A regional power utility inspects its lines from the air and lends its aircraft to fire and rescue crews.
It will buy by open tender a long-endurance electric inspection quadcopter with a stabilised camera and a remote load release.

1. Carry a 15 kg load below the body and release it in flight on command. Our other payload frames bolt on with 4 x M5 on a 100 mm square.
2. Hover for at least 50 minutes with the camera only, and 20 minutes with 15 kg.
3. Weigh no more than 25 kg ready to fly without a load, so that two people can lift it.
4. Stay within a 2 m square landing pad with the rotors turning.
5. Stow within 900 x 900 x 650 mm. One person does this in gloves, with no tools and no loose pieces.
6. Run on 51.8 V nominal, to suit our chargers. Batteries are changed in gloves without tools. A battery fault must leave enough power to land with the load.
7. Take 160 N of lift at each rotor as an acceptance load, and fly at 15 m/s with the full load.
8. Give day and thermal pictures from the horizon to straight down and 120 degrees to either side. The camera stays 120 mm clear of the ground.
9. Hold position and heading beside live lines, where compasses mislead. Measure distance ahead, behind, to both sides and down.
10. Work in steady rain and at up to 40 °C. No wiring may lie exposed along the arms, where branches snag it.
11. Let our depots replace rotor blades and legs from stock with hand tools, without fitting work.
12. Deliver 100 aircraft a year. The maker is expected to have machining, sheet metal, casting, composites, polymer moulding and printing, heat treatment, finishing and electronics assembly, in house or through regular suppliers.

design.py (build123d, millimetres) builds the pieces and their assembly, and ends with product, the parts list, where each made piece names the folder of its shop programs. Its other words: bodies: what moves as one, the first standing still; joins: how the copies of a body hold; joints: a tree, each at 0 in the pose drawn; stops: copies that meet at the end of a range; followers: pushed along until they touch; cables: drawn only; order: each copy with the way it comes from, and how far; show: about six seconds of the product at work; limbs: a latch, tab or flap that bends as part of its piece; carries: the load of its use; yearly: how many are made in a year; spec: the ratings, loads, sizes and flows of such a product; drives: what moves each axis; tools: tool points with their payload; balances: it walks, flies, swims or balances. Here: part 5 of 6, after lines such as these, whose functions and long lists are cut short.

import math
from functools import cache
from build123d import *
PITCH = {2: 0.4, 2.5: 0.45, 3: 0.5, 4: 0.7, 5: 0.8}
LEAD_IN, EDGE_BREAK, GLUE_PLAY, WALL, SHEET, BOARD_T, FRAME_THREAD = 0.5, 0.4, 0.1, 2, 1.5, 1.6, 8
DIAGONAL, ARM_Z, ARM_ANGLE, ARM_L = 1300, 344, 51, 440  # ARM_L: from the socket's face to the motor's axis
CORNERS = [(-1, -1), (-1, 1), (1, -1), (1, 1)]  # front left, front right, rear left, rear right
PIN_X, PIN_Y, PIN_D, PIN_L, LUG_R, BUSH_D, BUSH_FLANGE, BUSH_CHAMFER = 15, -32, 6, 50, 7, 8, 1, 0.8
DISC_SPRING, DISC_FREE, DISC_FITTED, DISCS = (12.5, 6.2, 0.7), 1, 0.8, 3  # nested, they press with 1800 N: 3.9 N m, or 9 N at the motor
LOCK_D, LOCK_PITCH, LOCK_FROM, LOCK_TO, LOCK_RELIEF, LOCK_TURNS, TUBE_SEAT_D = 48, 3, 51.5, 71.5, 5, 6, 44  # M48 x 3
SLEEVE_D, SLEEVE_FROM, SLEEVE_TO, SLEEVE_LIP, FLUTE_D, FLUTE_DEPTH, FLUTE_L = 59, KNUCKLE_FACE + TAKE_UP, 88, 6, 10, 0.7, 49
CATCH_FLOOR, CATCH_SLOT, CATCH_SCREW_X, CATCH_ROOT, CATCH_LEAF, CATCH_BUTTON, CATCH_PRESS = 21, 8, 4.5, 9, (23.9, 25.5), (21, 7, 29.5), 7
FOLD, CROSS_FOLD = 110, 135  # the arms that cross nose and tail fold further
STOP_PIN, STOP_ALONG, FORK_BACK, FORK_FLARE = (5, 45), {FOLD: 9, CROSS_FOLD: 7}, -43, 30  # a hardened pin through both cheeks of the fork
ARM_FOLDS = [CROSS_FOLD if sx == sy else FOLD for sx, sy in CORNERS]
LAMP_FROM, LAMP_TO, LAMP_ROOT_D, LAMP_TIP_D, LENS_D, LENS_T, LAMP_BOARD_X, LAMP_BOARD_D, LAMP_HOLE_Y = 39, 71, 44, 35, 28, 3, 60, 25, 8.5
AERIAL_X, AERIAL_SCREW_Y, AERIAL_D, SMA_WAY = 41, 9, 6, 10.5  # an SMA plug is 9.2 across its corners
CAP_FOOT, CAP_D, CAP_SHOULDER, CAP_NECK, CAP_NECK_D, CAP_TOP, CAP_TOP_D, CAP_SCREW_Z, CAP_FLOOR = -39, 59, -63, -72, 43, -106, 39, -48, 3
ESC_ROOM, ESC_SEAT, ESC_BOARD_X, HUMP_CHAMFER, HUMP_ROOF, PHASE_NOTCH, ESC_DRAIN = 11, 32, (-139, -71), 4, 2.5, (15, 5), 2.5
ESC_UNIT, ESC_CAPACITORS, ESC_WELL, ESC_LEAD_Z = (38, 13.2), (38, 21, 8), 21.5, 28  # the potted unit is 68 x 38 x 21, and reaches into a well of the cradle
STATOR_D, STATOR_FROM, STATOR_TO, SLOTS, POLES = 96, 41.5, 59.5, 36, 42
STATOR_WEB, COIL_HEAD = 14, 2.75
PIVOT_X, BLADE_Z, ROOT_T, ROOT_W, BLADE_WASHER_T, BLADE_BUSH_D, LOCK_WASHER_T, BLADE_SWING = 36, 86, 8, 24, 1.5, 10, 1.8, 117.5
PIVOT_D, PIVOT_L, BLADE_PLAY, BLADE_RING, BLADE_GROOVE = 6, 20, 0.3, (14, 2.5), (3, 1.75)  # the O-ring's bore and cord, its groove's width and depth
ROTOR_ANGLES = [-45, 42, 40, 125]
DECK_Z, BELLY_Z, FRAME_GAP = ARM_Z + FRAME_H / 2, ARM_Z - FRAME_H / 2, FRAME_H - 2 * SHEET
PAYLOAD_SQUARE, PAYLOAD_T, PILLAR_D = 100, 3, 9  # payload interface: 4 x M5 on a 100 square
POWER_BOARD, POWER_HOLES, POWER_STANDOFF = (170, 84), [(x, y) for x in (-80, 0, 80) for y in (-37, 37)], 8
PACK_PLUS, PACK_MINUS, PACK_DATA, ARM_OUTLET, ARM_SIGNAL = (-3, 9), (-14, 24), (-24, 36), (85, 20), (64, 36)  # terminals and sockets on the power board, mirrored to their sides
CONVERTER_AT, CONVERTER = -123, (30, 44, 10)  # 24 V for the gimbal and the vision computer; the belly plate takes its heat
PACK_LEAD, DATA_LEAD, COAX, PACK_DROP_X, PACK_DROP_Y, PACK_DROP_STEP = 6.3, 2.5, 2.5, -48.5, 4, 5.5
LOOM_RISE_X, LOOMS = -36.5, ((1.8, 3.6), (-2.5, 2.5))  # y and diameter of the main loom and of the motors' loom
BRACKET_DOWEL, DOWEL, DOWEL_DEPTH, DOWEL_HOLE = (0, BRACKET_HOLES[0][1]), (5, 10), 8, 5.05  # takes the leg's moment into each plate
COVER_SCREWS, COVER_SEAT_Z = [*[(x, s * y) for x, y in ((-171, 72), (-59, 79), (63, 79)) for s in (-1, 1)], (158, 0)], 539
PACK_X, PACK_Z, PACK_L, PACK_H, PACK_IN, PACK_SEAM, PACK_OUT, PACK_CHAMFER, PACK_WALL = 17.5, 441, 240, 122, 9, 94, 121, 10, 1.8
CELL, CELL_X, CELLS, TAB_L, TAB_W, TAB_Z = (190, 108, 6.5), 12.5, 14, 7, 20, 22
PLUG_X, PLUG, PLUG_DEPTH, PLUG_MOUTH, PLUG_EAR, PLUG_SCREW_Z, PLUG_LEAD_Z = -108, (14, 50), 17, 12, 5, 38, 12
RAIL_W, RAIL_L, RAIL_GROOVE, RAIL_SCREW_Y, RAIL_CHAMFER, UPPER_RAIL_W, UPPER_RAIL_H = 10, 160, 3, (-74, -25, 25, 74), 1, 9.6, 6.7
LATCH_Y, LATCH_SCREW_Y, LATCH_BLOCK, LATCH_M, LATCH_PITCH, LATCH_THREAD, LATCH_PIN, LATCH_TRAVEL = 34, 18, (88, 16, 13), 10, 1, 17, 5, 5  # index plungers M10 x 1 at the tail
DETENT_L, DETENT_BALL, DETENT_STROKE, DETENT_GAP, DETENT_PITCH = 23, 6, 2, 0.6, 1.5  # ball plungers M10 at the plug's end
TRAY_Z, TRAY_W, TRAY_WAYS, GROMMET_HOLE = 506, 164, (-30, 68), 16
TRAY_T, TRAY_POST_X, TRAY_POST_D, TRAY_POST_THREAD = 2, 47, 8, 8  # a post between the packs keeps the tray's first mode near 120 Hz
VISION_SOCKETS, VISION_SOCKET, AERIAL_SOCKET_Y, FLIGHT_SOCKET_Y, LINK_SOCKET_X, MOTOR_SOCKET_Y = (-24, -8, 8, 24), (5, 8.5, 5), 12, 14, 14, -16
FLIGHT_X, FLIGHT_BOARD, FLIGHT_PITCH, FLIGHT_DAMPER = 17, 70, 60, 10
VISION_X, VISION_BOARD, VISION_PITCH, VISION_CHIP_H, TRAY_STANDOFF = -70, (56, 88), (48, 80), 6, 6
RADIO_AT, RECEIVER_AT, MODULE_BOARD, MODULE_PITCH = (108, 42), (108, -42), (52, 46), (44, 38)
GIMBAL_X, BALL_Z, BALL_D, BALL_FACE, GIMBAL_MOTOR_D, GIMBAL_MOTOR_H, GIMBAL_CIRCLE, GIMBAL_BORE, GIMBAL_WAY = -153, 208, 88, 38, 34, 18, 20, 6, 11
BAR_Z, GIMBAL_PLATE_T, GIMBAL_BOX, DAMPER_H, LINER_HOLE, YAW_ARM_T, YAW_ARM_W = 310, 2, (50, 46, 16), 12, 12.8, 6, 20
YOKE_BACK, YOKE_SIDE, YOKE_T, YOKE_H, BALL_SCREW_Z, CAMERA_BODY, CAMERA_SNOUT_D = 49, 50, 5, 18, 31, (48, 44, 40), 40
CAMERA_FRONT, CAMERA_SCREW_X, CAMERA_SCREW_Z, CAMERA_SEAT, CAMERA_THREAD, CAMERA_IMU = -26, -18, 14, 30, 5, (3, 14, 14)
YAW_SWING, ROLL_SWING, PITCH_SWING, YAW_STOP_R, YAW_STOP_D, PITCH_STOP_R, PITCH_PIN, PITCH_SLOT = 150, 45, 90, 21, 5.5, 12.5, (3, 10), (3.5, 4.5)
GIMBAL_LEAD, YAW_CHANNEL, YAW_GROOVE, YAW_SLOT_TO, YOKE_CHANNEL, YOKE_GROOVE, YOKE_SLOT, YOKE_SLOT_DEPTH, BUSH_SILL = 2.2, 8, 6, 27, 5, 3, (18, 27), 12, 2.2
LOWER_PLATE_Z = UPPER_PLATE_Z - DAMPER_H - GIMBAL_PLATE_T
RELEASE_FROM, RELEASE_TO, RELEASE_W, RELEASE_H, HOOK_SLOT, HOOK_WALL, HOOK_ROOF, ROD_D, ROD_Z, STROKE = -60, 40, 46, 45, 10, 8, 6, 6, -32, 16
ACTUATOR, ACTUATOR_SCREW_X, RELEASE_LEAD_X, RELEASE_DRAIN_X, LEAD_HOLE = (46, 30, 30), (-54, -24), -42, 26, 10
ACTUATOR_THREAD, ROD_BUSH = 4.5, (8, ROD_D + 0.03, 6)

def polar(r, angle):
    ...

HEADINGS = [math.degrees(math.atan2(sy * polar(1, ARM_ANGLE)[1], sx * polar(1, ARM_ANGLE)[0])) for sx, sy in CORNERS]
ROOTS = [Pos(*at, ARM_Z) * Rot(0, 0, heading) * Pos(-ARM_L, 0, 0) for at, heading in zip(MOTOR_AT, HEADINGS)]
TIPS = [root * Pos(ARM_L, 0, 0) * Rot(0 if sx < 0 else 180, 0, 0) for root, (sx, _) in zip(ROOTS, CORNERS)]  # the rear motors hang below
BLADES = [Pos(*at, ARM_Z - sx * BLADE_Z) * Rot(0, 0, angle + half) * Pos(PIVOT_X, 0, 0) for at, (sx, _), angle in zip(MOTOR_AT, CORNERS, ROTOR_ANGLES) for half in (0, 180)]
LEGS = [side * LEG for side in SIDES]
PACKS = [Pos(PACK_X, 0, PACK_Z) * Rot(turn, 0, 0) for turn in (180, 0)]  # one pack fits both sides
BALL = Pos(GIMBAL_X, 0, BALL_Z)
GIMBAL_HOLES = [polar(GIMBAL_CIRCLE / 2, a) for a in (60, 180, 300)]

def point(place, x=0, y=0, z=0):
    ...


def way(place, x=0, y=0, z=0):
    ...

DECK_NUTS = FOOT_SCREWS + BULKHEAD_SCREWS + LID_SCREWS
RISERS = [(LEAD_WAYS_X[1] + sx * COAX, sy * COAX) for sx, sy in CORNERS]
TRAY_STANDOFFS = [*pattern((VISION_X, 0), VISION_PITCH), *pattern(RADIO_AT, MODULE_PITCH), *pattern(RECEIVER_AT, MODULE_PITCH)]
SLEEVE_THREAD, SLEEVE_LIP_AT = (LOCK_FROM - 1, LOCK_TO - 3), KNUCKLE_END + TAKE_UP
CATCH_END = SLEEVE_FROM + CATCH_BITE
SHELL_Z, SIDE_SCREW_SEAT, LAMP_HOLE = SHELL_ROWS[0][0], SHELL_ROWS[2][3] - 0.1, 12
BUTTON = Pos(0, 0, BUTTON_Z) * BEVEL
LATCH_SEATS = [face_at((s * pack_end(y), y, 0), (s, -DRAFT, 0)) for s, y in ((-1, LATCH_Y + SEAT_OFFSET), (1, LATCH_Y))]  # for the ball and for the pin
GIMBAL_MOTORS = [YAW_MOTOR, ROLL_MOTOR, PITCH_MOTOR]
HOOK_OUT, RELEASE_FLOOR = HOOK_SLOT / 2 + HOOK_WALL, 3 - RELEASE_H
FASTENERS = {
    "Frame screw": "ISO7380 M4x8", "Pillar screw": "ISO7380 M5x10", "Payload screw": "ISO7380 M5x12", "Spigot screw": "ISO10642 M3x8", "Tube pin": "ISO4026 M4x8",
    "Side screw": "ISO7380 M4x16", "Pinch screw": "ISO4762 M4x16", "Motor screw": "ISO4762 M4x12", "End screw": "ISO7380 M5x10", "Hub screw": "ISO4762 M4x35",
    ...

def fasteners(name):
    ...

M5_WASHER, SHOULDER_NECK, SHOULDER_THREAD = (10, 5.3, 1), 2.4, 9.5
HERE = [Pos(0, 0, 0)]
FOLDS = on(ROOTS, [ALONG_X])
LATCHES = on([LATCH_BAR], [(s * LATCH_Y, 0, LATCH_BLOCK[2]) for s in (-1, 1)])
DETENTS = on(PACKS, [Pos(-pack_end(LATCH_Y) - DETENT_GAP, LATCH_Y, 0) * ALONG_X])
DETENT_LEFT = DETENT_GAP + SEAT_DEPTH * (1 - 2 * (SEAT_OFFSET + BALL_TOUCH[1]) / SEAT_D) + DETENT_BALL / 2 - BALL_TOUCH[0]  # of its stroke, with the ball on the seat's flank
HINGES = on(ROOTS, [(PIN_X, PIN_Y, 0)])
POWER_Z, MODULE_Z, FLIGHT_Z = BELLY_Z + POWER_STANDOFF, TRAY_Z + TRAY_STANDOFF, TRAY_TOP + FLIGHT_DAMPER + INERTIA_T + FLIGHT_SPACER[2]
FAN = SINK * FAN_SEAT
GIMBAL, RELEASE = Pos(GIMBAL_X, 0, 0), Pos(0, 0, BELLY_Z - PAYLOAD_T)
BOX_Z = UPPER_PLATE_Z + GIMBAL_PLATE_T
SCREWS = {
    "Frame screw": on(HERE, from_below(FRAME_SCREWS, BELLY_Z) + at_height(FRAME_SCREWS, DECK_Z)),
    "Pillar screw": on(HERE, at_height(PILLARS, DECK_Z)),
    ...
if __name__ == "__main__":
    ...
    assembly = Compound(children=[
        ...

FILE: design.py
        *fasteners("End screw"),  # End screw
        *fasteners("Hub screw"),  # Hub screw
        *fasteners("Wall screw"),  # Wall screw
        *fasteners("Catch screw"),  # Catch screw
        *fasteners("Band top screw"),  # Band top screw
        *fasteners("Plug screw"),  # Plug screw
        *fasteners("Monitor screw"),  # Monitor screw
        *fasteners("Yaw stop screw"),  # Yaw stop screw
        *fasteners("Camera screw"),  # Camera screw
        *fasteners("Controller screw"),  # Controller screw
        *fasteners("Band screw"),  # Band screw
        *fasteners("Aerial screw"),  # Aerial screw
        *fasteners("Cap screw"),  # Cap screw
        *fasteners("Lamp screw"),  # Lamp screw
        *fasteners("Leg screw"),  # Leg screw
        *fasteners("Leg pin"),  # Leg pin
        *fasteners("Tee screw"),  # Tee screw
        *fasteners("Skid screw"),  # Skid screw
        *fasteners("Power board screw"),  # Power board screw
        *fasteners("Lower rail screw"),  # Lower rail screw
        *fasteners("Upper rail screw"),  # Upper rail screw
        *fasteners("Post screw"),  # Post screw
        *fasteners("Bulkhead screw"),  # Bulkhead screw
        *fasteners("Tray screw"),  # Tray screw
        *fasteners("Tray post screw"),  # Tray post screw
        *fasteners("Lid screw"),  # Lid screw
        *fasteners("Latch screw"),  # Latch screw
        *fasteners("Module screw"),  # Module screw
        *fasteners("Damper screw"),  # Damper screw
        *fasteners("Flight board screw"),  # Flight board screw
        *fasteners("Fan screw"),  # Fan screw
        *fasteners("Foot screw"),  # Foot screw
        *fasteners("Brow screw"),  # Brow screw
        *fasteners("Cover screw"),  # Cover screw
        *fasteners("Mesh screw"),  # Mesh screw
        *fasteners("Pack screw"),  # Pack screw
        *fasteners("Bar screw"),  # Bar screw
        *fasteners("Box screw"),  # Box screw
        *fasteners("Gimbal damper screw"),  # Gimbal damper screw
        *fasteners("Yaw stator screw"),  # Yaw stator screw
        *fasteners("Gimbal screw"),  # Gimbal screw
        *fasteners("Ball screw"),  # Ball screw
        *fasteners("Release screw"),  # Release screw
        *fasteners("Actuator screw"),  # Actuator screw
    ])


# ---- The product ----

def made(name, material, finish, **more):
    return {name: {"folder": name.lower().replace(" ", "_"), "material": material, "finish": finish, **more}}


def bought(name, what, material=None, finish=None, grams=None, **more):
    return {name: {"bought": what, **{key: value for key, value in (("material", material), ("finish", finish), ("grams", grams)) if value}, **more}}


def thread(d, start, end, male=False, pitch=None):
    return {"male": male, "d": d, "pitch": pitch or PITCH[d], "from": list(start), "to": list(end)}


def tapped_at(points, d, z0, z1):
    return [thread(d, (x, y, z0), (x, y, z1)) for x, y in points]


AL, AL_HARD, AL_SHEET, NYLON, CARBON = "aluminium 6061-T6", "aluminium 7075-T6", "aluminium 5052-H32", "PA12", "carbon fibre epoxy"
BLACK, BLACK_PLASTIC, GREY, ORANGE, RED, WOVEN = "black anodised", "black plastic", "#8d9296 paint", "#ff5a1e paint", "#e2432a paint", "#232426 plastic"
OUTRUNNER = "frameless outrunner motor kit 96 x 18, 36 slots, 42 poles, 100 KV, 14S, 47 A rated, 75 A peak"
GIMBAL_MOTOR = "gimbal motor 34 x 18, hollow shaft, with bearings and magnetic encoder, 24 V 0.7 A, 0.12 N m"
ACTUATOR_UNIT = "linear servo actuator 24 V 8 W, stroke 16, 200 N, self-locking screw, with CAN driver, position feedback and limit switches, IP54"
FAN_UNIT, PUSH_BUTTON = "axial fan with brushless motor, 40 x 40 x 10, 12 V 1 W, 11 m3/h", "panel push button 12 mm, short, momentary, flush, IP67 with panel seal, 2 A, with leads"
PLUNGER, DETENT = "index plunger M10x1, pin 5, travel 5, with rest position and a two-wire sensor for the pin's position", "ball plunger M10 x 23, hexagon socket, steel, 20 to 40 N"
CONNECTOR = "keyed blade battery connector, 4 power and 4 data poles, 150 A"
SHOULDER_THREADS = [thread(5, (0, 0, -SHOULDER_NECK), (0, 0, -SHOULDER_THREAD), True)]
LINED_STRIP = "mild steel strip with sintered bronze and PTFE lining"
PIECES = {}

for entry in (
    *[made(name, AL, BLACK) for name in ("Belly plate", "Deck plate", "Corner socket", "Leg bracket", "Leg socket", "Skid tee", "Controller housing", "Mount core", "Motor base", "Motor bell", "Gimbal bar",
                                         "Upper damper plate", "Lower damper plate", "Payload plate", "Release housing", "Heat sink", "Yaw arm", "Roll yoke")],
    *[made(name, AL, "aluminium") for name in ("Pillar", "Tray post", "Root insert", "Tube insert", "Latch block", "Detent block", "Outer spacer")],
    *[made(name, AL_HARD, BLACK) for name in ("Hinge neck", "Propeller hub", "Hub plate")],
    made("Hinge knuckle", AL_HARD, BLACK, threads=[thread(LOCK_D, (0, 0, LOCK_FROM), (0, 0, LOCK_TO), True, LOCK_PITCH)]),
    made("Lock sleeve", "PA6-GF30", BLACK_PLASTIC, threads=[thread(LOCK_D, *[(0, 0, z) for z in SLEEVE_THREAD], False, LOCK_PITCH)]),
    made("Motor shaft", "stainless steel 420", "stainless steel"),
    *[made(name, "stainless steel 303", "stainless steel") for name in ("Inner spacer", "End washer", "Thrust sleeve", "Latch bush", "Detent seat")],
    made("Inertia plate", "stainless steel 304", "stainless steel"),
    made("Friction washer", "phenolic laminate", "brown plastic"),
    made("Sleeve catch", NYLON, RED),
    made("Blade bush", "phosphor bronze", "bronze"),
    *[made(name, AL_SHEET, "aluminium") for name in ("Bulkhead", "Equipment tray")],
    made("Top mesh", AL_SHEET, "#3c3e42 paint"),
    *[made(name, "acetal (POM)", BLACK_PLASTIC) for name in ("Lower rail", "Upper rail", "Blade washer")],
    *[made(name, NYLON, BLACK_PLASTIC) for name in ("Side wall", "End wall", "Controller cradle", "Arm lead bush", "Deck lead bush", "Yaw lead bush", "Link lead bush", "Connector post", "Cell holder", "Cheek vent",
                                                    "Deck lid", "Air duct", "Pack grip", "Gimbal box", "Ball left", "Ball right")],
    *[made(name, NYLON, GREY) for name in ("Nose shell", "Brow", "Tail shell", "Top cover")],
    *[made(name, "PC-ABS V0", GREY.replace("paint", "plastic")) for name in ("Pack case", "Pack cover")],
    made("Gauge lens", "acrylic", "#1b1d20 plastic"),  # smoked
    made("Mount shell", "PA6-GF30", ORANGE.replace("paint", "plastic")),
    *[made(name, NYLON, ORANGE) for name in ("Lamp housing", "Antenna fin", "Antenna base", "Antenna cap")],
    *[made(f"{end} grille {side}", NYLON, RED) for end in ("Front", "Rear") for side in ("left", "right")],
    made("Lamp lens", "PC", "clear"),
    made("Skid pad", "foam", "#2b2a26 foam"),
    *[made(f"{name} pad", "foam", "grey foam") for name in ("Cell", "Edge", "End")],
    made("Deck gasket", "foam", "black foam"),
    *[made(name, "FR4", "green") for name in ("Power board", "Flight board")],
    made("Lamp board", "FR4", "white"),
    bought("Arm tube", "carbon fibre tube 40 x 37, 3K twill, cut to length and drilled", CARBON, WOVEN, 120),
    bought("Leg tube", "carbon fibre tube 28 x 25, cut to length and drilled", CARBON, BLACK_PLASTIC, 60),
    bought("Skid tube", "carbon fibre tube 22 x 19.5, cut to length and drilled", CARBON, BLACK_PLASTIC, 63),
    *[bought(f"Blade {hand}", f"folding propeller blade 33 x 14 {hand}, carbon, 8 mm root", CARBON, "#4a4f57 plastic", 85) for hand in ("CCW", "CW")],
    bought("Motor stator", OUTRUNNER, "electrical steel and copper", "copper", 460),
    bought("Magnet ring", OUTRUNNER, "steel and neodymium", "bright steel", 155),
    *[bought(f"Motor bearing {which}", "BEARING 6001") for which in ("outer", "inner")],
    *[bought(f"Idler bearing {which}", "BEARING 625") for which in ("outer", "inner")],
    bought("Wave washer", "wave spring washer for bearing 6001, 27.6 x 23 x 0.3, 40 N", "spring steel", "bright steel", 0.43, flexible=True),
    bought("Circlip", "bore circlip DIN 472 28 x 1.2, groove 29.4 x 1.3", "spring steel", "blackened spring steel", 1.8),
    bought("Hub lock washer", "wedge lock washer pair M4, 4.4 x 7.6 x 1.8", "hardened steel", "blackened steel", 0.4),
    bought("Upper hinge bush", "flanged composite bush 6 x 8 x 8, flange 12", LINED_STRIP, "tin-plated steel", 1.79),
    *[bought(name, "wrapped composite bush 6 x 8 x 6", LINED_STRIP, "tin-plated steel", 0.99) for name in ("Rod bush", "Lower hinge bush")],
    *[bought(name, f"shoulder screw 6 x {length}, M5, ISO 7379, 12.9", "alloy steel 12.9", "blackened steel", grams, threads=SHOULDER_THREADS) for name, length, grams in (("Blade bolt", PIVOT_L, 8.2), ("Hinge pin", PIN_L, 14.9))],
    *[bought(name, "ISO7089 M5", finish="blackened steel") for name in ("Hinge washer", "Blade nut washer")],
    *[bought(name, "ISO7040 M5", finish="blackened steel") for name in ("Hinge nut", "Blade nut")],
    bought("Disc spring", f"disc spring DIN 2093 A, 12.5 x 6.2 x 0.7, 660 N, free height {DISC_FREE}", "spring steel 51CrV4", "blackened steel", 0.51, flexible=True),
    *[bought(name, f"ISO2338 {d}x{length}") for name, (d, length) in (("Bracket dowel", DOWEL), ("Pitch stop pin", PITCH_PIN))],
    bought("Stop pin", f"hardened dowel pin {STOP_PIN[0]} m6 x {STOP_PIN[1]}, ISO 8734, stainless C1", "hardened stainless steel 420", "blackened steel", 6.8),
    bought("Blade O-ring", "ORING 14x2.5"),
    bought("Sleeve O-ring", "ORING 40x1.5"),
    *[bought(name, f"cable grommet, bore {hole - 3}, hole {hole}, sheet {sheet}", "rubber", "black rubber", grams) for name, hole, sheet, grams in (
        ("Grommet", GROMMET_HOLE, TRAY_T, 1), ("Belly grommet", GROMMET_HOLE, SHEET, 0.9), ("Lead grommet", LEAD_HOLE, SHEET, 0.5), ("Payload grommet", LEAD_HOLE, PAYLOAD_T, 0.6))],
    *[bought(f"{end} lead seal", "soft polyurethane potting resin, re-enterable", "polyurethane", "black rubber", grams) for end, grams in (("Front", 3.5), ("Rear", 5))],
    bought("Flight board spacer", "nylon round spacer M3 x 2, plain, outside 6", "PA6", BLACK_PLASTIC, 0.05),
    bought("Vent membrane", "vent membrane, ePTFE on polyester fleece with an adhesive rim, IP67, black, 62 x 11", "PET", BLACK_PLASTIC, 0.2),
    bought("Gauge strip", "addressable LED strip 10 wide, 60 to the metre, cut to four LEDs, 5 V 0.2 W, coated, with lead", "FR4", "white", 1.5),
    *[bought(name, "ISO10511 M3") for name in ("Band nut", "Yaw stop nut")],
    *[bought(f"{name} nut", "CLINCH M3") for name in ("Belly", "Deck", "Bulkhead")],
    bought("Power board standoff", f"STANDOFF M3x{POWER_STANDOFF}"),
    bought("Tray standoff", f"STANDOFF M3x{TRAY_STANDOFF}"),
    *[bought(f"{name} insert", "INSERT M3x4") for name in ("Cover", "Cradle")],
    bought("Idler insert", "INSERT M4x8"),
    bought("Idler screw", "shoulder screw 5 x 6, M4, 12.9", "alloy steel 12.9", "blackened steel", 3.4, threads=[thread(4, (0, 0, -2), (0, 0, -8), True)]),
    bought("Bar spacer", "aluminium round spacer M3 x 8, plain, outside 6", "aluminium", BLACK, 0.44),
    bought("Speed controller", "brushless speed controller module 14S, field oriented, 80 A, 120 A peak, PWM input, potted to IP67", "FR4", "black plastic", 75),
    bought("Link antenna", "sleeve dipole antenna 2.4 GHz, 6 x 66, with 50 ohm lead", "brass", BLACK_PLASTIC, 6),
    bought("Satellite antenna", "helical GNSS antenna 28 x 56, SMA 50 ohm", "PC", BLACK_PLASTIC, 19),
    bought("Payload converter", "step-down converter module, 30 to 100 V in, 24 V 5 A out, short-circuit proof, potted, with leads", "aluminium", BLACK, 30),
    bought("Vision computer", "AI vision computer module on carrier board with a 12 V fan header, 24 V 15 W", "FR4", "green", 75),
    bought("Radio", "video and data link radio module, 12 V 5 W", "FR4", "green", 35),
    bought("Satellite receiver", "dual-antenna RTK receiver module, 5 V 1 W", "FR4", "green", 15),
    bought("Range sensor", "laser range sensor 35 x 18, 5 V 0.4 W, sealed front", "PC", BLACK_PLASTIC, 6),
    bought("Pilot camera", "pilot camera 19 x 19, 5 V 1 W", "PC", BLACK_PLASTIC, 8),
    bought("Camera block", "three-sensor camera block: zoom, thermal and range finder, 24 V 6 W", "aluminium", "#14161c plastic", 120,
           threads=[thread(3, *[(CAMERA_SCREW_X, CAMERA_BODY[1] / 2 - depth, s * CAMERA_SCREW_Z) for depth in (0, CAMERA_THREAD)]) for s in (-1, 1)]),
    bought("Camera IMU", "six-axis inertial sensor board for gimbals, 14 x 14, 3.3 V", "FR4", "green", 1),
    bought("Barometer cap", "open-cell foam cap for a barometer, self-adhesive", "foam", "black foam", 0.05),
    bought("Gimbal controller", "three-axis gimbal controller board with CAN and an input for the camera's IMU, 24 V, 0.7 A an axis", "FR4", "green", 6),
    bought("Gimbal stator", GIMBAL_MOTOR, "aluminium", BLACK, 26, threads=tapped_at(GIMBAL_HOLES, 2, 0, 4.5)),
    bought("Gimbal rotor", GIMBAL_MOTOR, "aluminium", BLACK, 19, threads=tapped_at(GIMBAL_HOLES, 2, GIMBAL_MOTOR_H, GIMBAL_MOTOR_H - 4.5)),
    *[bought(name, f"{kind} {d} x {h}, two M3 tapped inserts", "silicone", "black rubber", grams, threads=[thread(3, (0, 0, 0), (0, 0, h / 2 - 0.3)), thread(3, (0, 0, h), (0, 0, h / 2 + 0.3))])
      for name, kind, d, h, grams in (("Gimbal damper", "silicone vibration damper", 14, DAMPER_H, 3), ("Flight board damper", "silicone gel vibration damper, 0.3 N/mm,", 8, FLIGHT_DAMPER, 1))],
    bought("Actuator case", ACTUATOR_UNIT, "PA6", BLACK_PLASTIC, 75, threads=tapped_at([(x, 0) for x in ACTUATOR_SCREW_X], 3, RELEASE_FLOOR, RELEASE_FLOOR + ACTUATOR_THREAD)),
    bought("Actuator rod", ACTUATOR_UNIT, "stainless steel", "stainless steel", 8),
    bought("Fan frame", FAN_UNIT, "pbt, glass-filled", BLACK_PLASTIC, 9.9),
    bought("Fan rotor", FAN_UNIT, "pbt, glass-filled", "dark grey plastic", 6.8),
    bought("Latch body", PLUNGER, "zinc steel", "zinc steel", 12, threads=[thread(LATCH_M, (0, 0, -1), (0, 0, -LATCH_THREAD), True, LATCH_PITCH)]),
    bought("Latch pin", PLUNGER, "steel pin, blackened, with a pa6 knob", "black", 10),
    bought("Detent body", DETENT, "mild steel", "blackened steel", 10, threads=[thread(LATCH_M, (0, 0, -DETENT_L), (0, 0, 0), True, DETENT_PITCH)]),
    bought("Detent ball", DETENT, "hardened steel", "hardened steel", 0.883),
    bought("Detent nut", "ISO4035 M10"),
    bought("Button body", PUSH_BUTTON, "stainless steel 304", "blackened steel", 5, threads=[thread(12, (0, 0, 0), (0, 0, -12), True, 0.75)]),
    bought("Button cap", PUSH_BUTTON, "stainless steel 304", "blackened steel", 0.8),
    bought("Button nut", "thin hexagon nut M12x0.75, 14 across flats", "nickel brass", "nickel", 1.1, threads=[thread(12, (0, 0, 0), (0, 0, 3), False, 0.75)]),
    bought("Cell", "lithium pouch cell 6.5 x 108 x 190, 3.7 V, 24 Ah, 5 C, 10 C for seconds", "lithium polymer", "aluminium", 280),
    bought("Pack monitor", "14S battery management board with protection, precharge, thermistors, charge gauge, CAN and interlock for packs in parallel, 150 A, slotted with solder blades for the tabs, varnished", "FR4", "green", 55),
    bought("Pack fuse", "high-current fuse 150 A 75 V DC, 12.5 x 10 x 6.8, for soldering", "ceramic and copper", "black plastic", 2),
    bought("Pack plug", f"{CONNECTOR}, male, shrouded", "PA6", BLACK_PLASTIC, 28,
           threads=[thread(3, *[(PLUG_X, PACK_IN + PACK_WALL + depth, s * PLUG_SCREW_Z) for depth in (0, PLUG_EAR)]) for s in (-1, 1)]),
    bought("Pack socket", f"{CONNECTOR}, female, finger-safe, floating mount", "PA6", BLACK_PLASTIC, 26),
    *[bought(name, standard, finish="stainless steel" if name in ("Leg screw", "Mesh screw") else "blackened steel") for name, standard in FASTENERS.items()],
):
    PIECES.update(entry)

ARMS, HANDS = ["front left", "front right", "rear left", "rear right"], ["left", "right"]
SPINS = [sx * sy for sx, sy in CORNERS]  # 1: anticlockwise from above
PLUS_X, MINUS_X, PLUS_Y, MINUS_Y, ABOVE, BELOW = [1, 0, 0], [-1, 0, 0], [0, 1, 0], [0, -1, 0], [0, 0, 1], [0, 0, -1]


def of(k, name, each=1):
    """The copies of a piece on the k-th arm, leg or pack."""
    return [f"{name}-{k * each + i + 1}" for i in range(each)]


def one(k, name):
    return f"{name}-{k + 1}"


def blade(k, i):
    return one(k // 2 * 2 + i, "Blade CCW" if SPINS[k] > 0 else "Blade CW")


def gather(k, *names):
    """The k-th share of each name, or of each (name, count)."""
    return [copy for name in names for copy in (of(k, name) if isinstance(name, str) else of(k, *name))]


def aerial(k):
    return gather(k, "Antenna fin", "Link antenna") if k < 2 else gather(k - 2, "Antenna base", "Satellite antenna", "Antenna cap", ("Cap screw", 4))


BODIES = {"frame": ["Belly plate-1"]}
for k, arm in enumerate(ARMS):
    BODIES[f"{arm} arm"] = aerial(k) + gather(
        k, "Hinge knuckle", "Upper hinge bush", "Lower hinge bush", "Arm tube", "Root insert", "Tube insert", ("Tube pin", 2), "Controller cradle", ("Cradle insert", 4), "Arm lead bush", "Controller housing", "Speed controller",
        ("Controller screw", 4), "Band screw", ("Band top screw", 2), "Band nut", "Mount core", ("Side screw", 2), ("Pinch screw", 3), "Mount shell", "Lamp housing", "Lamp board", ("Lamp screw", 2), "Lamp lens",
        ("Aerial screw", 2), "Motor base", ("Motor screw", 4), "Motor stator", ("Motor bearing outer", 2), "Outer spacer", "Wave washer", "Circlip")
    BODIES[f"{arm} sleeve"] = gather(k, "Lock sleeve", "Sleeve O-ring")
    BODIES[f"{arm} rotor"] = gather(k, "Motor shaft", "Motor bell", "Magnet ring", ("Motor bearing inner", 2), "Inner spacer", "End washer", "End screw", "Propeller hub", ("Hub screw", 4), "Hub plate",
                                    ("Hub lock washer", 4), ("Blade bush", 2), ("Blade O-ring", 2), ("Blade washer", 4), ("Blade bolt", 2), ("Blade nut washer", 2), ("Blade nut", 2))
    BODIES.update({f"{arm} blade {i + 1}": [blade(k, i)] for i in range(2)})
for k, hand in enumerate(HANDS):
    BODIES[f"{hand} pack"] = gather(k, "Pack case", "Pack cover", ("Cell", CELLS), ("Cell pad", 2), ("Edge pad", 2), "End pad", "Cell holder", "Pack monitor", ("Monitor screw", 4), "Pack fuse",
                                    "Pack plug", ("Plug screw", 2), "Latch bush", "Detent seat", "Pack grip", "Vent membrane", "Gauge lens", "Gauge strip", "Button body", "Button nut", ("Pack screw", 4))
    BODIES[f"{hand} button"], BODIES[f"{hand} latch"], BODIES[f"{hand} detent"] = of(k, "Button cap"), of(k, "Latch pin"), of(k, "Detent ball")
BODIES["gimbal arm"] = ["Gimbal rotor-1", "Yaw arm-1", "Link lead bush-1", "Gimbal stator-2", *of(0, "Gimbal screw", 6)]
BODIES["gimbal yoke"] = ["Gimbal rotor-2", "Roll yoke-1", "Link lead bush-2", "Link lead bush-3", "Gimbal stator-3", "Idler bearing outer-1", "Pitch stop pin-1", *of(1, "Gimbal screw", 6)]
BODIES["camera"] = ["Gimbal rotor-3", *of(4, "Gimbal screw", 3), *gather(0, "Ball left", "Ball right", "Camera block", "Camera IMU", ("Camera screw", 2), ("Ball screw", 2), "Idler insert", "Idler bearing inner", "Idler screw")]
BODIES["release rod"], BODIES["fan"] = ["Actuator rod-1"], ["Fan rotor-1"]


def joined(how, pieces, to):
    return [[piece, to, how] for piece in pieces]


COVER_INSERTS = of(0, "Cover insert", len(COVER_SCREWS))
JOINS = [
    *joined("press", gather(0, ("Belly nut", 4), ("Power board standoff", len(POWER_HOLES))), "Belly plate-1"),
    *joined("press", of(0, "Deck nut", len(DECK_NUTS)), "Deck plate-1"), *joined("glue", of(0, "Deck lead bush", 2), "Deck plate-1"),
    ["Deck gasket-1", "Deck lid-1", "glue"], ["Front lead seal-1", "Deck lead bush-1", "glue"], ["Rear lead seal-1", "Deck lead bush-2", "glue"], *joined("glue", of(0, "Air duct", 2), "Heat sink-1"),
    *joined("press", of(0, "Tray standoff", len(TRAY_STANDOFFS)), "Equipment tray-1"),
    *joined("press", COVER_INSERTS[:2], "Nose shell-1"), *joined("press", COVER_INSERTS[2:], "Brow-1"),
    *joined("glue", gather(0, ("Cheek vent", 2), "Range sensor", "Pilot camera"), "Nose shell-1"),
    *joined("glue", ["Range sensor-2", *[f"{end} grille {hand}-1" for end in ("Front", "Rear") for hand in HANDS]], "Brow-1"),
    ["Barometer cap-1", "Flight board-1", "glue"], ["Camera IMU-1", "Camera block-1", "glue"], ["Pitch stop pin-1", "Roll yoke-1", "glue"],
    *joined("glue", ["Range sensor-5", "Payload converter-1"], "Belly plate-1"), ["Heat sink-1", "Vision computer-1", "glue"], ["Gimbal controller-1", "Gimbal box-1", "glue"],
    ["Idler insert-1", "Ball right-1", "press"], ["Idler bearing outer-1", "Roll yoke-1", "glue"], ["Yaw lead bush-1", "Lower damper plate-1", "glue"], ["Yaw lead bush-2", "Gimbal bar-1", "glue"],
    ["Link lead bush-1", "Yaw arm-1", "glue"], *joined("glue", ["Link lead bush-2", "Link lead bush-3"], "Roll yoke-1"),
    *joined("press", of(0, "Rod bush", 2), "Release housing-1"),
]
for k in range(4):
    JOINS += [[one(k, piece), one(k, to), how] for piece, to, how in (
        ("Hinge neck", "Corner socket", "glue"), ("Stop pin", "Corner socket", "press"), ("Arm tube", "Hinge knuckle", "glue"), ("Controller cradle", "Arm tube", "clamp"), ("Mount core", "Arm tube", "clamp"),
        ("Speed controller", "Controller housing", "glue"), ("Lamp housing", "Mount shell", "glue"), ("Lamp lens", "Lamp housing", "glue"), ("Motor stator", "Motor base", "glue"), ("Circlip", "Motor base", "snap"),
        ("Motor shaft", "Motor bell", "press"), ("Magnet ring", "Motor bell", "glue"), ("Arm lead bush", "Controller cradle", "glue"))]
    JOINS += joined("press", of(k, "Cradle insert", 4), one(k, "Controller cradle"))
    JOINS += joined("press", gather(k, "Upper hinge bush", "Lower hinge bush"), one(k, "Hinge knuckle")) + joined("glue", gather(k, "Root insert", "Tube insert"), one(k, "Arm tube"))
    JOINS += [[one(2 * k, "Motor bearing outer"), one(k, "Motor base"), "press"], [aerial(k)[1], aerial(k)[0], "glue"]]
for k, hand in enumerate(HANDS):
    JOINS += [[one(k, piece), one(k, to), how] for piece, to, how in (("Leg tube", "Leg socket", "glue"), ("Skid tee", "Leg tube", "clamp"), ("Skid tube", "Skid tee", "glue"))]
    JOINS += joined("press", of(k, "Bracket dowel", 2), one(k, "Leg bracket")) + joined("glue", gather(k, "Latch bush", "Detent seat", ("Edge pad", 2), "End pad", "Cell holder"), one(k, "Pack case"))
    JOINS += joined("glue", gather(k, "Pack cover", "Pack plug", "Pack grip"), one(k, "Pack case")) + joined("glue", gather(k, "Vent membrane", "Gauge lens"), one(k, "Pack cover"))
    JOINS += joined("glue", of(k, "Gauge strip"), one(k, "Gauge lens"))
    JOINS += joined("press", of(k, "Skid pad", 2), one(k, "Skid tube")) + joined("press", of(k, "Bulkhead nut", 2), one(k, "Bulkhead"))
    JOINS += joined("solder", gather(k, ("Cell", CELLS), "Pack fuse"), one(k, "Pack monitor"))
    JOINS += [[one(2 * k, "Cell pad"), one(k, "Pack case"), "glue"], [one(2 * k + 1, "Cell pad"), one(k, "Pack cover"), "glue"], [one(k + 2, "Range sensor"), f"Rear grille {hand}-1", "glue"]]


def joint(name, kind, carrier, moves, place, axis, **more):
    return {"name": name, "type": kind, "on": carrier, "moves": moves, "at": point(place), "axis": axis, **more}


def stowed(k):
    """The sleeve backed off and both blades laid along the arm."""
    turn = (SPINS[k] * (HEADINGS[k] + 90 - ROTOR_ANGLES[k]) + 180) % 360 - 180
    return {f"{ARMS[k]} lock": 360 * LOCK_TURNS, f"{ARMS[k]} motor": round(turn), f"{ARMS[k]} pivot 1": 90, f"{ARMS[k]} pivot 2": -90}


JOINTS, STOPS, DRIVES, LIMBS, FOLLOWERS = [], [], [], [], []
for k, arm in enumerate(ARMS):
    first = {0: 1, 3: 2}.get(k)  # the arms that cross the nose and the tail fold after their neighbours
    before = stowed(k) | ({} if first is None else stowed(first) | {f"{ARMS[first]} fold": FOLD})
    LIMBS += [{"name": f"{arm} catch", "of": one(k, "Sleeve catch"), "box": [[-CATCH_SLOT, CATCH_FLOOR, CATCH_ROOT + 1], [CATCH_SLOT, CATCH_BUTTON[2] + 1, CATCH_END + 1]],
               "at": point(FOLDS[k], 0, sum(CATCH_LEAF) / 2, CATCH_ROOT + 1), "axis": way(FOLDS[k], x=1), "range": [0, CATCH_PRESS]}]
    # Off its thread the sleeve stays captive on the tube
    JOINTS += [joint(f"{arm} fold", "hinge", "frame", f"{arm} arm", HINGES[k], BELOW, range=[0, ARM_FOLDS[k]], after=before, holds_by=gather(k, "Friction washer", "Hinge knuckle")),
               joint(f"{arm} lock", "screw", f"{arm} arm", f"{arm} sleeve", ROOTS[k], way(ROOTS[k], x=1), range=[0, 360 * (LOCK_TO - SLEEVE_FROM) / LOCK_PITCH], pitch=LOCK_PITCH, comes_out=True,
                     after={f"{arm} catch": CATCH_PRESS}, holds_by=gather(k, "Sleeve catch", "Lock sleeve")),
               joint(f"{arm} motor", "hinge", f"{arm} arm", f"{arm} rotor", TIPS[k] * Pos(0, 0, STATOR_FROM), [0, 0, SPINS[k]])]
    STOPS += [{"joint": f"{arm} fold", "at": at, "between": gather(k, "Hinge knuckle", stop)} for at, stop in ((0, "Hinge neck"), (ARM_FOLDS[k], "Stop pin"))]
    STOPS += [{"joint": f"{arm} lock", "at": 0, "between": gather(k, "Lock sleeve", "Hinge neck")}]
    DRIVES += [{"joint": f"{arm} motor", "by": gather(k, "Motor stator", "Magnet ring"), "rated": 4.5, "peak": 7, "speed": 3600 * 6}]
    for i in range(2):
        JOINTS += [joint(f"{arm} pivot {i + 1}", "hinge", f"{arm} rotor", f"{arm} blade {i + 1}", BLADES[2 * k + i], ABOVE, range=[-BLADE_SWING, BLADE_SWING], holds_by=[one(4 * k + i, "Blade washer"), blade(k, i)])]
        STOPS += [{"joint": f"{arm} pivot {i + 1}", "at": s * BLADE_SWING, "between": [blade(k, i), one(k, "Propeller hub")]} for s in (-1, 1)]
for k, hand in enumerate(HANDS):
    JOINTS += [joint(f"{hand} latch", "slide", "frame", f"{hand} latch", LATCHES[k], PLUS_X, range=[0, LATCH_TRAVEL], holds_by=gather(k, "Latch pin", "Latch body")),
               joint(f"{hand} pack", "slide", "frame", f"{hand} pack", PACKS[k] * Pos(0, LATCH_Y, 0), way(PACKS[k], y=1), range=[0, RAIL_L / 2], comes_out=True, after={f"{hand} latch": LATCH_TRAVEL},
                     holds_by=gather(k, "Latch pin", "Latch bush")),
               joint(f"{hand} detent", "slide", "frame", f"{hand} detent", DETENTS[k], MINUS_X, range=[0, round(DETENT_LEFT, 2)]),
               joint(f"{hand} button", "slide", f"{hand} pack", f"{hand} button", PACKS[k] * BUTTON, way(PACKS[k] * BUTTON, z=-1), range=[0, 1.5], holds_by=gather(k, "Button cap", "Button body"))]
    STOPS += [{"joint": f"{hand} pack", "at": 0, "between": [one(k, "Pack case"), "Lower rail-1"]}]
    FOLLOWERS += [{"joint": f"{hand} detent", "between": gather(k, "Detent ball", "Detent seat", "Pack case"), "toward": -1}]
for k, (name, carrier, moves, axis, swing) in enumerate((("yaw", "frame", "gimbal arm", ABOVE, YAW_SWING), ("roll", "gimbal arm", "gimbal yoke", PLUS_X, ROLL_SWING),
                                                         ("pitch", "gimbal yoke", "camera", MINUS_Y, PITCH_SWING))):
    JOINTS += [joint(f"gimbal {name}", "hinge", carrier, moves, GIMBAL_MOTORS[k], axis, range=[-swing, swing])]
    DRIVES += [{"joint": f"gimbal {name}", "by": gather(k, "Gimbal stator", "Gimbal rotor"), "rated": 0.12, "peak": 0.2, "speed": 100}]
for s in (-1, 1):
    STOPS += [{"joint": "gimbal yaw", "at": s * YAW_SWING, "between": ["Yaw arm-1", "Yaw stop screw-1"]}, {"joint": "gimbal pitch", "at": s * PITCH_SWING, "between": ["Ball right-1", "Pitch stop pin-1"]}]
JOINTS += [joint("release", "slide", "frame", "release rod", RELEASE * Pos(0, 0, ROD_Z), MINUS_X, range=[0, STROKE]), joint("fan", "hinge", "frame", "fan", FAN, ABOVE)]
DRIVES += [{"joint": "release", "by": ["Actuator case-1", "Actuator rod-1"], "rated": 200, "peak": 250, "speed": 5},
           {"joint": "fan", "by": ["Fan frame-1", "Fan rotor-1"], "rated": 0.001, "peak": 0.002, "speed": 6000 * 6}]


# ---- Order of assembly ----

def put(pieces, towards=None, travel=40):
    pieces = [pieces] if isinstance(pieces, str) else pieces
    return {"put": pieces, "from": towards, "travel": travel} if towards else {"put": pieces}


def driven(name, k=0, shares=1):
    """The steps that drive the k-th share of a screw's copies, one step a direction."""
    each, steps = len(SCREWS[name]) // shares, {}
    for copy, place in zip(of(k, name, each), SCREWS[name][k * each:]):
        steps.setdefault(tuple(way(place, z=1)), []).append(copy)
    return [put(screws, list(towards), float(FASTENERS[name].split("x")[-1]) + 8) for towards, screws in steps.items()]


def unit(name, steps, towards, travel):
    """A group that is built aside, and the step that brings it in."""
    return [{"group": name, "steps": steps}, put(f"@{name}", towards, travel)]


def arm_steps(k):
    arm, tip, mine = ARMS[k], TIPS[k], lambda name: one(k, name)
    outward, inward, side, top, under = way(tip, x=1), way(tip, x=-1), way(tip, y=1), way(tip, z=1), way(tip, z=-1)
    bearing = lambda i: [one(2 * k + i, f"Motor bearing {which}") for which in ("outer", "inner")]
    bell = [put(mine("Motor bell")), put(mine("Motor shaft"), top, 45), put(mine("Magnet ring"), under)]
    motor = [put(mine("Motor base")), put(bearing(0), under), put([mine("Inner spacer"), mine("Outer spacer")], under), put(mine("Wave washer"), under), put(bearing(1), under), put(mine("Circlip"), under),
             put(mine("Motor stator"), top), *unit(f"{arm} bell", bell, top, 45), put(mine("End washer"), under), *driven("End screw", k, 4), put(mine("Mount core"), under), *driven("Motor screw", k, 4)]
    cradle, controller = [put(mine("Controller cradle")), put(of(k, "Cradle insert", 4), top)], [put(mine("Controller housing")), put(mine("Speed controller"), under)]
    holder, antenna, *cap = aerial(k)
    shell = [put(mine("Mount shell")), put(holder, under), *driven("Aerial screw", k, 4), put(mine("Lamp housing"), outward), put(mine("Lamp board"), outward), *driven("Lamp screw", k, 4), put(mine("Lamp lens"), outward)]
    shell += [put(antenna, under), put(cap[0], under, 80), *driven("Cap screw", k - 2, 2)] if cap else [put(antenna, top, 140)]
    tube = [put(mine("Arm tube")), put(mine("Root insert"), inward, 50), put(mine("Tube insert"), outward)]
    steps = [put(mine("Hinge knuckle")), put(mine("Upper hinge bush"), ABOVE), put(mine("Lower hinge bush"), BELOW), *unit(f"{arm} tube", tube, outward, 60), *driven("Tube pin", k, 4),
             *unit(f"{arm} lock sleeve", [put(mine("Lock sleeve")), put(mine("Sleeve O-ring"), outward, 10)], outward, ARM_L + 20), *unit(f"{arm} cradle", cradle, outward, 210),
             put(mine("Arm lead bush"), top), *driven("Band screw", k, 4), put(mine("Band nut"), side), *driven("Band top screw", k, 4), *unit(f"{arm} controller", controller, top, 30),
             *driven("Controller screw", k, 4), *unit(f"{arm} drive", motor, outward, 100), *unit(f"{arm} shell", shell, under, 80), *driven("Side screw", k, 4), *driven("Pinch screw", k, 4)]
    springs = [put(spring, ABOVE) for spring in of(k, "Disc spring", DISCS)]
    return [put(mine("Friction washer"), outward), *unit(f"{arm} arm unit", steps, outward, 50), put(mine("Thrust sleeve"), ABOVE), *springs, put(mine("Hinge pin"), ABOVE, 70),
            put(mine("Hinge washer"), BELOW), put(mine("Hinge nut"), BELOW)]


def socket_steps(k):
    steps = [put(one(k, "Corner socket")), put(one(k, "Stop pin"), BELOW, 55), put(one(k, "Hinge neck"), way(ROOTS[k], x=1)), *driven("Spigot screw", k, 4),
             put(one(k, "Sleeve catch"), way(ROOTS[k], y=1)), *driven("Catch screw", k, 4)]
    return unit(f"{ARMS[k]} socket", steps, ABOVE, 40)


def propeller_steps(k):
    top, washers = way(TIPS[k], z=1), of(k, "Blade washer", 4)
    steps = [put(one(k, "Propeller hub")), put(of(k, "Blade bolt", 2), way(TIPS[k], z=-1)), put(gather(k, ("Blade bush", 2), ("Blade O-ring", 2)), top), put(washers[:2], top), put([blade(k, 0), blade(k, 1)], top),
             put(washers[2:], top), put(one(k, "Hub plate"), top), put(of(k, "Blade nut washer", 2), top), put(of(k, "Blade nut", 2), top)]
    return [*unit(f"{ARMS[k]} propeller", steps, top, 40), put(of(k, "Hub lock washer", 4), top), *driven("Hub screw", k, 4)]


def leg_steps(k):
    leg, pads = LEGS[k], of(k, "Skid pad", 2)
    steps = [put(one(k, "Skid tee")), put(one(k, "Skid tube"), PLUS_X, 280), *driven("Skid screw", k, 2), put(pads[0], way(leg, x=-1), 115), put(pads[1], way(leg, x=1), 115),
             put(one(k, "Leg tube"), way(leg, z=1), 55), *driven("Tee screw", k, 2), put(one(k, "Leg socket"), way(leg, z=1), 55), *driven("Leg pin", k, 2)]
    return [*unit(f"{HANDS[k]} leg", steps, way(leg, z=-1), 45), *driven("Leg screw", k, 2)]


def pack_steps(k):
    outward, button, pads = way(PACKS[k], y=1), PACKS[k] * BUTTON, of(k, "Cell pad", 2)
    cells = [put(one(k, "Cell holder")), *[put(cell, PLUS_X, 20) for cell in of(k, "Cell", CELLS)], put(one(k, "Pack monitor"), MINUS_X), *driven("Monitor screw", k, 2), put(one(k, "Pack fuse"), MINUS_X)]
    cover = [put(one(k, "Pack cover")), put(pads[1], way(PACKS[k], y=-1)), put(gather(k, "Button body", "Button cap"), way(button, z=1)), put(one(k, "Button nut"), way(button, z=-1), 22),
             put(one(k, "Vent membrane"), way(PACKS[k], y=-1), 20), *[put(one(k, name), way(button, z=-1), 22) for name in ("Gauge lens", "Gauge strip")]]
    bushes = [put(bush, way(PACKS[k] * seat, z=-1), 15) for bush, seat in zip(gather(k, "Detent seat", "Latch bush"), LATCH_SEATS)]
    steps = [put(one(k, "Pack case")), put([one(k, "Pack plug"), pads[0]], outward, 100), *driven("Plug screw", k, 2), *bushes, put(gather(k, ("Edge pad", 2), "End pad", "Pack grip"), outward, 100),
             *unit(f"{HANDS[k]} cells", cells, outward, 100), *unit(f"{HANDS[k]} pack lid", cover, outward, 40), *driven("Pack screw", k, 2)]
    return [*unit(f"{HANDS[k]} battery", steps, outward, 110), put(gather(k, "Latch body", "Latch pin"), PLUS_X), put(gather(k, "Detent body", "Detent ball"), MINUS_X, 30), put(one(k, "Detent nut"), MINUS_X, 15)]


def bulkhead_steps(k, bar, behind):
    return [put(one(k, "Bulkhead")), put(of(k, "Bulkhead nut", 2), BELOW, 20), put(bar, behind), *driven("Latch screw", 1 - k, 2)]


gimbal_motor = lambda k: gather(k, "Gimbal stator", "Gimbal rotor")
ORDER = [
    put("Belly plate-1"), put(of(0, "Belly nut", 4), ABOVE), put(of(0, "Power board standoff", len(POWER_HOLES)), BELOW),
    put(["Range sensor-5", "Payload converter-1", "Belly grommet-1"], ABOVE), *[step for k in range(4) for step in socket_steps(k)],
    *[step for k, hand in enumerate(HANDS) for step in unit(f"{hand} bracket", [put(one(k, "Leg bracket")), put(one(2 * k, "Bracket dowel"), ABOVE), put(one(2 * k + 1, "Bracket dowel"), BELOW)], ABOVE, 60)],
    *driven("Frame screw", 0, 2), put(gather(0, ("Side wall", 4), ("End wall", 2)), ABOVE, 60), *driven("Wall screw", 0, 2), put(of(0, "Pillar", 4), ABOVE, 60),
    put("Power board-1", ABOVE, 60), *driven("Power board screw"), *[step for k in range(4) for step in arm_steps(k)],  # the arms are plugged in while the frame is open
    *unit("deck", [put("Deck plate-1"), put(of(0, "Deck nut", len(DECK_NUTS)), BELOW), put(gather(0, ("Deck lead bush", 2), "Lead grommet", ("Lower rail", 2), "Tray post"), ABOVE), *driven("Lower rail screw"),
                   *driven("Tray post screw", 0, 2)], ABOVE, 40),
    *driven("Frame screw", 1, 2), *driven("Wall screw", 1, 2), *driven("Pillar screw"), *leg_steps(0), *leg_steps(1),
    *unit("front bulkhead", [*bulkhead_steps(0, "Detent block-1", MINUS_X), *unit("post", [put("Connector post-1"), put(of(0, "Pack socket", 2), MINUS_X)], PLUS_X, 40), *driven("Post screw")], ABOVE, 40),
    *unit("rear bulkhead", [*bulkhead_steps(1, "Latch block-1", PLUS_X), put("Lead grommet-2", PLUS_X)], ABOVE, 40), *driven("Bulkhead screw"),
    *unit("lid", [put("Deck lid-1"), put("Deck gasket-1", BELOW)], ABOVE, 40), *driven("Lid screw"),  # once the packs' leads are on their terminals
    *[put(f"{end} lead seal-1") | {"in_place": "poured"} for end in ("Front", "Rear")],
    *unit("tray", [put("Equipment tray-1"), put(of(0, "Tray standoff", len(TRAY_STANDOFFS)), BELOW), put(of(0, "Grommet", 2), ABOVE), put(of(0, "Upper rail", 2), BELOW), *driven("Upper rail screw"),
                   put(of(0, "Flight board damper", 4), ABOVE), *driven("Damper screw")], ABOVE, 40), *driven("Tray screw"), *driven("Tray post screw", 1, 2),
    put("Inertia plate-1", ABOVE), put(of(0, "Flight board spacer", 4), ABOVE),
    put(gather(0, "Vision computer", "Radio", "Satellite receiver", "Flight board"), ABOVE), *driven("Module screw"), *driven("Flight board screw"), put("Barometer cap-1", ABOVE),
    put("Heat sink-1", ABOVE), put(["Fan frame-1", "Fan rotor-1"], ABOVE), *driven("Fan screw"), put(of(0, "Air duct", 2), ABOVE),
    *pack_steps(0), *pack_steps(1),  # the ball plungers are set against the packs and locked while the nose is off
    *unit("nose", [put("Nose shell-1"), put(COVER_INSERTS[:2], ABOVE), put("Cheek vent-1", PLUS_Y, 30), put("Cheek vent-2", MINUS_Y, 30), put(["Range sensor-1", "Pilot camera-1"], PLUS_X, 90)], MINUS_X, 40),
    put("Tail shell-1", PLUS_X), *driven("Foot screw"),
    *unit("brow", [put("Brow-1"), put(COVER_INSERTS[2:], ABOVE), *[put([f"Front grille {hand}-1", f"Rear grille {hand}-1"], way(PACKS[k], y=-1), 30) for k, hand in enumerate(HANDS)],
                   put("Range sensor-2", MINUS_X), put("Range sensor-3", PLUS_Y), put("Range sensor-4", MINUS_Y)], ABOVE, 50), *driven("Brow screw"),
    *unit("cover", [put("Top cover-1"), put("Top mesh-1", ABOVE), *driven("Mesh screw")], ABOVE, 40), *driven("Cover screw"),

    *unit("gimbal bracket", [put("Gimbal box-1"), put("Gimbal controller-1", ABOVE), put("Gimbal bar-1", ABOVE), put("Yaw lead bush-2", ABOVE), *driven("Box screw", 1, 2),
                             *unit("dampers", [put("Upper damper plate-1"), put(of(0, "Gimbal damper", 4), BELOW), *driven("Gimbal damper screw", 0, 2)], BELOW, 30), *driven("Box screw", 0, 2),
                             *unit("yaw drive", [put("Lower damper plate-1"), put("Yaw lead bush-1", ABOVE), *driven("Yaw stop screw"), put("Yaw stop nut-1", ABOVE),
                                                 put(gimbal_motor(0), BELOW), *driven("Yaw stator screw")], BELOW, 30), *driven("Gimbal damper screw", 1, 2),
                             put(of(0, "Bar spacer", 4), ABOVE)], BELOW, 40), *driven("Bar screw"),
    put("Yaw arm-1", BELOW), *driven("Gimbal screw", 0, 5), put(gimbal_motor(1), MINUS_X), *driven("Gimbal screw", 1, 5), put("Roll yoke-1", MINUS_X), *driven("Gimbal screw", 2, 5),
    put("Link lead bush-1", PLUS_X, 20), put("Link lead bush-2", MINUS_X, 20),
    *unit("ball", [put("Ball left-1"), put(gimbal_motor(2), MINUS_Y), *driven("Gimbal screw", 4, 5),
                   *unit("camera half", [put("Camera block-1"), put("Camera IMU-1", PLUS_X), put("Ball right-1", PLUS_Y), *driven("Camera screw")], PLUS_Y, 50),
                   *driven("Ball screw"), put("Idler insert-1", PLUS_Y)], MINUS_X, 90),
    *driven("Gimbal screw", 3, 5), put("Link lead bush-3", MINUS_Y, 20), put(["Idler bearing outer-1", "Idler bearing inner-1"], PLUS_Y), put("Idler screw-1", PLUS_Y), put("Pitch stop pin-1", PLUS_Y),
    *unit("load release", [put("Release housing-1"), {"put": ["Rod bush-1"], "path": [[-HOOK_WALL, 0, 0], [0, 0, ROD_Z]]}, put("Rod bush-2", MINUS_X, 70),
                           put(["Actuator case-1", "Actuator rod-1"], MINUS_X, 80), *driven("Actuator screw"), put("Payload plate-1", ABOVE),
                           *driven("Release screw"), put("Payload grommet-1", ABOVE)], BELOW, 40), *driven("Payload screw"),
    *[step for k in range(4) for step in propeller_steps(k)],
]


# ---- Cables ----

SLEEVED, SLACK_FROM, SLACK_STEP, SLACK_R, SLACK_TO = (-60, 125), 138, 10.5, 13, 268.5  # from the socket's face


def run(body, place, *points):
    return [(body, Vector(point(place, *p))) for p in points]


def fixed(*points):
    return run("frame", HERE[0], *points)


def cable(d, colour, corners):
    """A cable along straight runs between (body, corner), bent to a little over three diameters."""
    legs = [(b - a) for (_, a), (_, b) in zip(corners, corners[1:])]
    stops = [(*corners[0], legs[0])]
    for k, ((body, corner), before, after) in enumerate(zip(corners[1:], legs, legs[1:])):
        room = min(before.length * (0.98 if k == 0 else 0.49), after.length * (0.98 if after is legs[-1] else 0.49))
        back = min(3.3 * d * math.tan(math.radians(before.get_angle(after)) / 2), room)
        stops += [(body, corner - before.normalized() * back, before), (body, corner + after.normalized() * back, after)] if back > 0.3 else [(body, corner, after)]
    through = [[body, [round(v, 2) for v in at], [round(v, 3) for v in heading.normalized()]] for body, at, heading in (*stops, (*corners[-1], legs[-1]))]
    return {"d": d, "finish": f"{colour} rubber", "through": through}


def along_arm(k, y, z):
    """From inside the frame through socket and fold in a braided sleeve, which slides in the insert's bell. Beyond it the harness comes coiled, and two turns pay out the 59 mm that folding takes."""
    coil = [polar(SLACK_R * (1 if 0 < i < 11 else 0.6), 60 * i) for i in range(12)]
    turns = [(SLACK_FROM + SLACK_STEP * i - ARM_L, y + u, z + v) for i, (u, v) in enumerate(coil)]
    return run("frame", TIPS[k], (-ARM_L - 92, y, z), (-ARM_L - 45, y, z)) + run(f"{ARMS[k]} arm", TIPS[k], (SLEEVED[1] - ARM_L, y, z), *turns, (SLACK_TO - ARM_L, y, z))


def into_vision(end, k):
    """Level into the k-th socket at the front (-1) or the rear (1) edge of the vision computer."""
    return [(VISION_X + end * (VISION_BOARD[0] / 2 + out), VISION_SOCKETS[k], MODULE_Z + BOARD_T + VISION_SOCKET[2] / 2) for out in (9, 0)]


def loom_way(y, below):
    """Up through the deck's front collar and the tray's grommet."""
    return [(LOOM_RISE_X, y, below), (LOOM_RISE_X, y, DECK_Z + 20), (TRAY_WAYS[0], y, TRAY_Z - 12), (TRAY_WAYS[0], y, FLIGHT_PLUG_Z)]


def down_yaw_arm(lane):
    """From the gimbal's controller round a loose turn in its box, which takes the yaw's twist, through the motor's hollow shaft and along the arm's channel."""
    (x, y), pitch = polar(1.3, 180 - 120 * lane), GIMBAL_LEAD + 0.1
    z = 305.8 + lane * pitch
    loop = [(-10, 9 + lane * pitch, 300.5), (14.5, 10, z), (14.5, -14.5, z), (x, -14.5, z), (x, y, z), (x, y, LOWER_PLATE_Z + 8)]
    return run("frame", GIMBAL, *loop) + run("gimbal arm", BALL, (x, y, 47.5), *[(u, lane * pitch, v) for u, v in ((19, 47.5), (29, 58.5), (78, 27))])


def into_gimbal_box(y):
    return run("frame", GIMBAL, (-1, y, 301), (-9, y, BOX_Z + WALL + 3.2))


def round_yoke(lane):
    """On through the roll motor's hollow shaft and along the yoke's channel."""
    return run("gimbal arm", BALL, (78, 0, lane)) + run("gimbal yoke", BALL, (47, 0, lane), (47, -24, lane), (19.5, -53.7, lane))


# Rails
# - 51.8 V (58.8 full): two 14S packs in parallel, each through a 150 A fuse, its monitor, a 150 A plug and 8 AWG leads to screw terminals; 93 A in loaded hover, 250 A for seconds.
#   A monitor stays off until its button is pressed and its seat line is closed, which runs through the plug and the sensor of the latch; in flight an open line is only reported.
#   It joins the bus only within 1 V of it, lights its own gauge, and reports on the CAN bus; the flight board arms only on two good packs.
#   Each speed controller takes 23 A, 63 A at peak, through an XT90 and two 12 AWG leads, and drives its motor through three 12 AWG phase leads. It stops when its command is gone, and the
#   transmitter's guarded stop takes that away; holding the pack buttons cuts the rail.
# - 24 V, 5 A, from the payload converter, which the power board feeds through a 3 A fuse and an XT30: gimbal controller, its three motors with their encoders, the camera and its IMU (2.4 A at peak);
#   vision computer and its fan (0.75 A).
# - 24 V, 1 A, from the power board behind a resettable fuse: the load release with its own driver (0.35 A).
# - 12 V, 1 A, from the power board, each branch behind a resettable fuse: radio (0.4 A, through the loom and the flight board), lamps (0.25 A).
# - 5 V A, 1 A, from a converter of its own: the flight processor alone (its own 3.3 V), which falls back on 5 V B through a diode.
# - 5 V B, 1 A, each branch behind a resettable fuse: satellite receiver and range sensors. The pilot camera and the nose's sensor hang on the vision computer.
# - Commands: one PWM line from the flight board to each speed controller; CAN to the packs, the gimbal, the release and the range sensors. The lift motors have no brake or encoder.
CABLES = []
CONVERTER_TOP = BELLY_Z + SHEET + CONVERTER[2]
BOARD_TOP, FLIGHT_PLUG_Z, MODULE_FACE, UNDER_DECK = POWER_Z + BOARD_T, FLIGHT_Z + BOARD_T + 2.2, RADIO_AT[0] - 25, 355
for k, (sx, sy) in enumerate(CORNERS):
    arm = lambda *points: run(f"{ARMS[k]} arm", TIPS[k], *points)
    side, x, y = math.copysign(1, way(TIPS[k], y=1)[1]), sx * ARM_SIGNAL[0], sy * ARM_SIGNAL[1]
    for s, colour in ((-sx, "red"), (sx, "black")):
        CABLES += [cable(4.4, colour, fixed(*[(sx * (ARM_OUTLET[0] + out), sy * ARM_OUTLET[1] + s * side * 5.45, BOARD_TOP + 5) for out in (0, 20)]) + along_arm(k, s * 2.3, 0)
                         + arm((ESC_BOARD_X[0] - 9, s * 2.3, ESC_LEAD_Z), (ESC_BOARD_X[0], s * 2.3, ESC_LEAD_Z)))]
    CABLES += [cable(11.5, "black", run("frame", TIPS[k], (SLEEVED[0] - ARM_L, 0, 0), (-ARM_L - 45, 0, 0)) + arm((SLEEVED[1] - ARM_L, 0, 0))),
               cable(3, "grey", fixed((x - 1.5, y, BOARD_TOP + 4), (x - 1.5, y, 354)) + along_arm(k, 0, 3.1) + arm((-163, 0, 10), (-153, 0, ESC_LEAD_Z + 4), (ESC_BOARD_X[0], 0, ESC_LEAD_Z + 4))),
               *[cable(1.4, colour, fixed((x + 2 + s, y, BOARD_TOP + 4), (x + 2 + s, y, 349)) + along_arm(k, 3 * s, -3) + arm((10, 3 * s, -3), (40, 1.5 * s, 0), (LAMP_BOARD_X, 1.5 * s, 0))) for s, colour in ((-0.8, "red"), (0.8, "black"))],
               *[cable(4.4, "black", arm((ESC_BOARD_X[1], lane, 26.5), (-38.5, lane, 26.5), (-38.5, lane, STATOR_FROM - COIL_HEAD))) for lane in (-4.6, 0, 4.6)]]
    riser, socket = RISERS[k], (RADIO_AT if sx < 0 else RECEIVER_AT)[1] + sy * AERIAL_SOCKET_Y
    CABLES += [cable(COAX, "black", fixed((MODULE_FACE, socket, 519), (riser[0] + 2, socket, 519), (*riser, 519), (*riser, UNDER_DECK), (sx * 98, sy * 30, UNDER_DECK)) + along_arm(k, 0, -2.7)
                     + arm((AERIAL_X, 0, -2.7), (AERIAL_X, 0, SHELL_Z if sx < 0 else CAP_FOOT - CAP_FLOOR + 8)))]
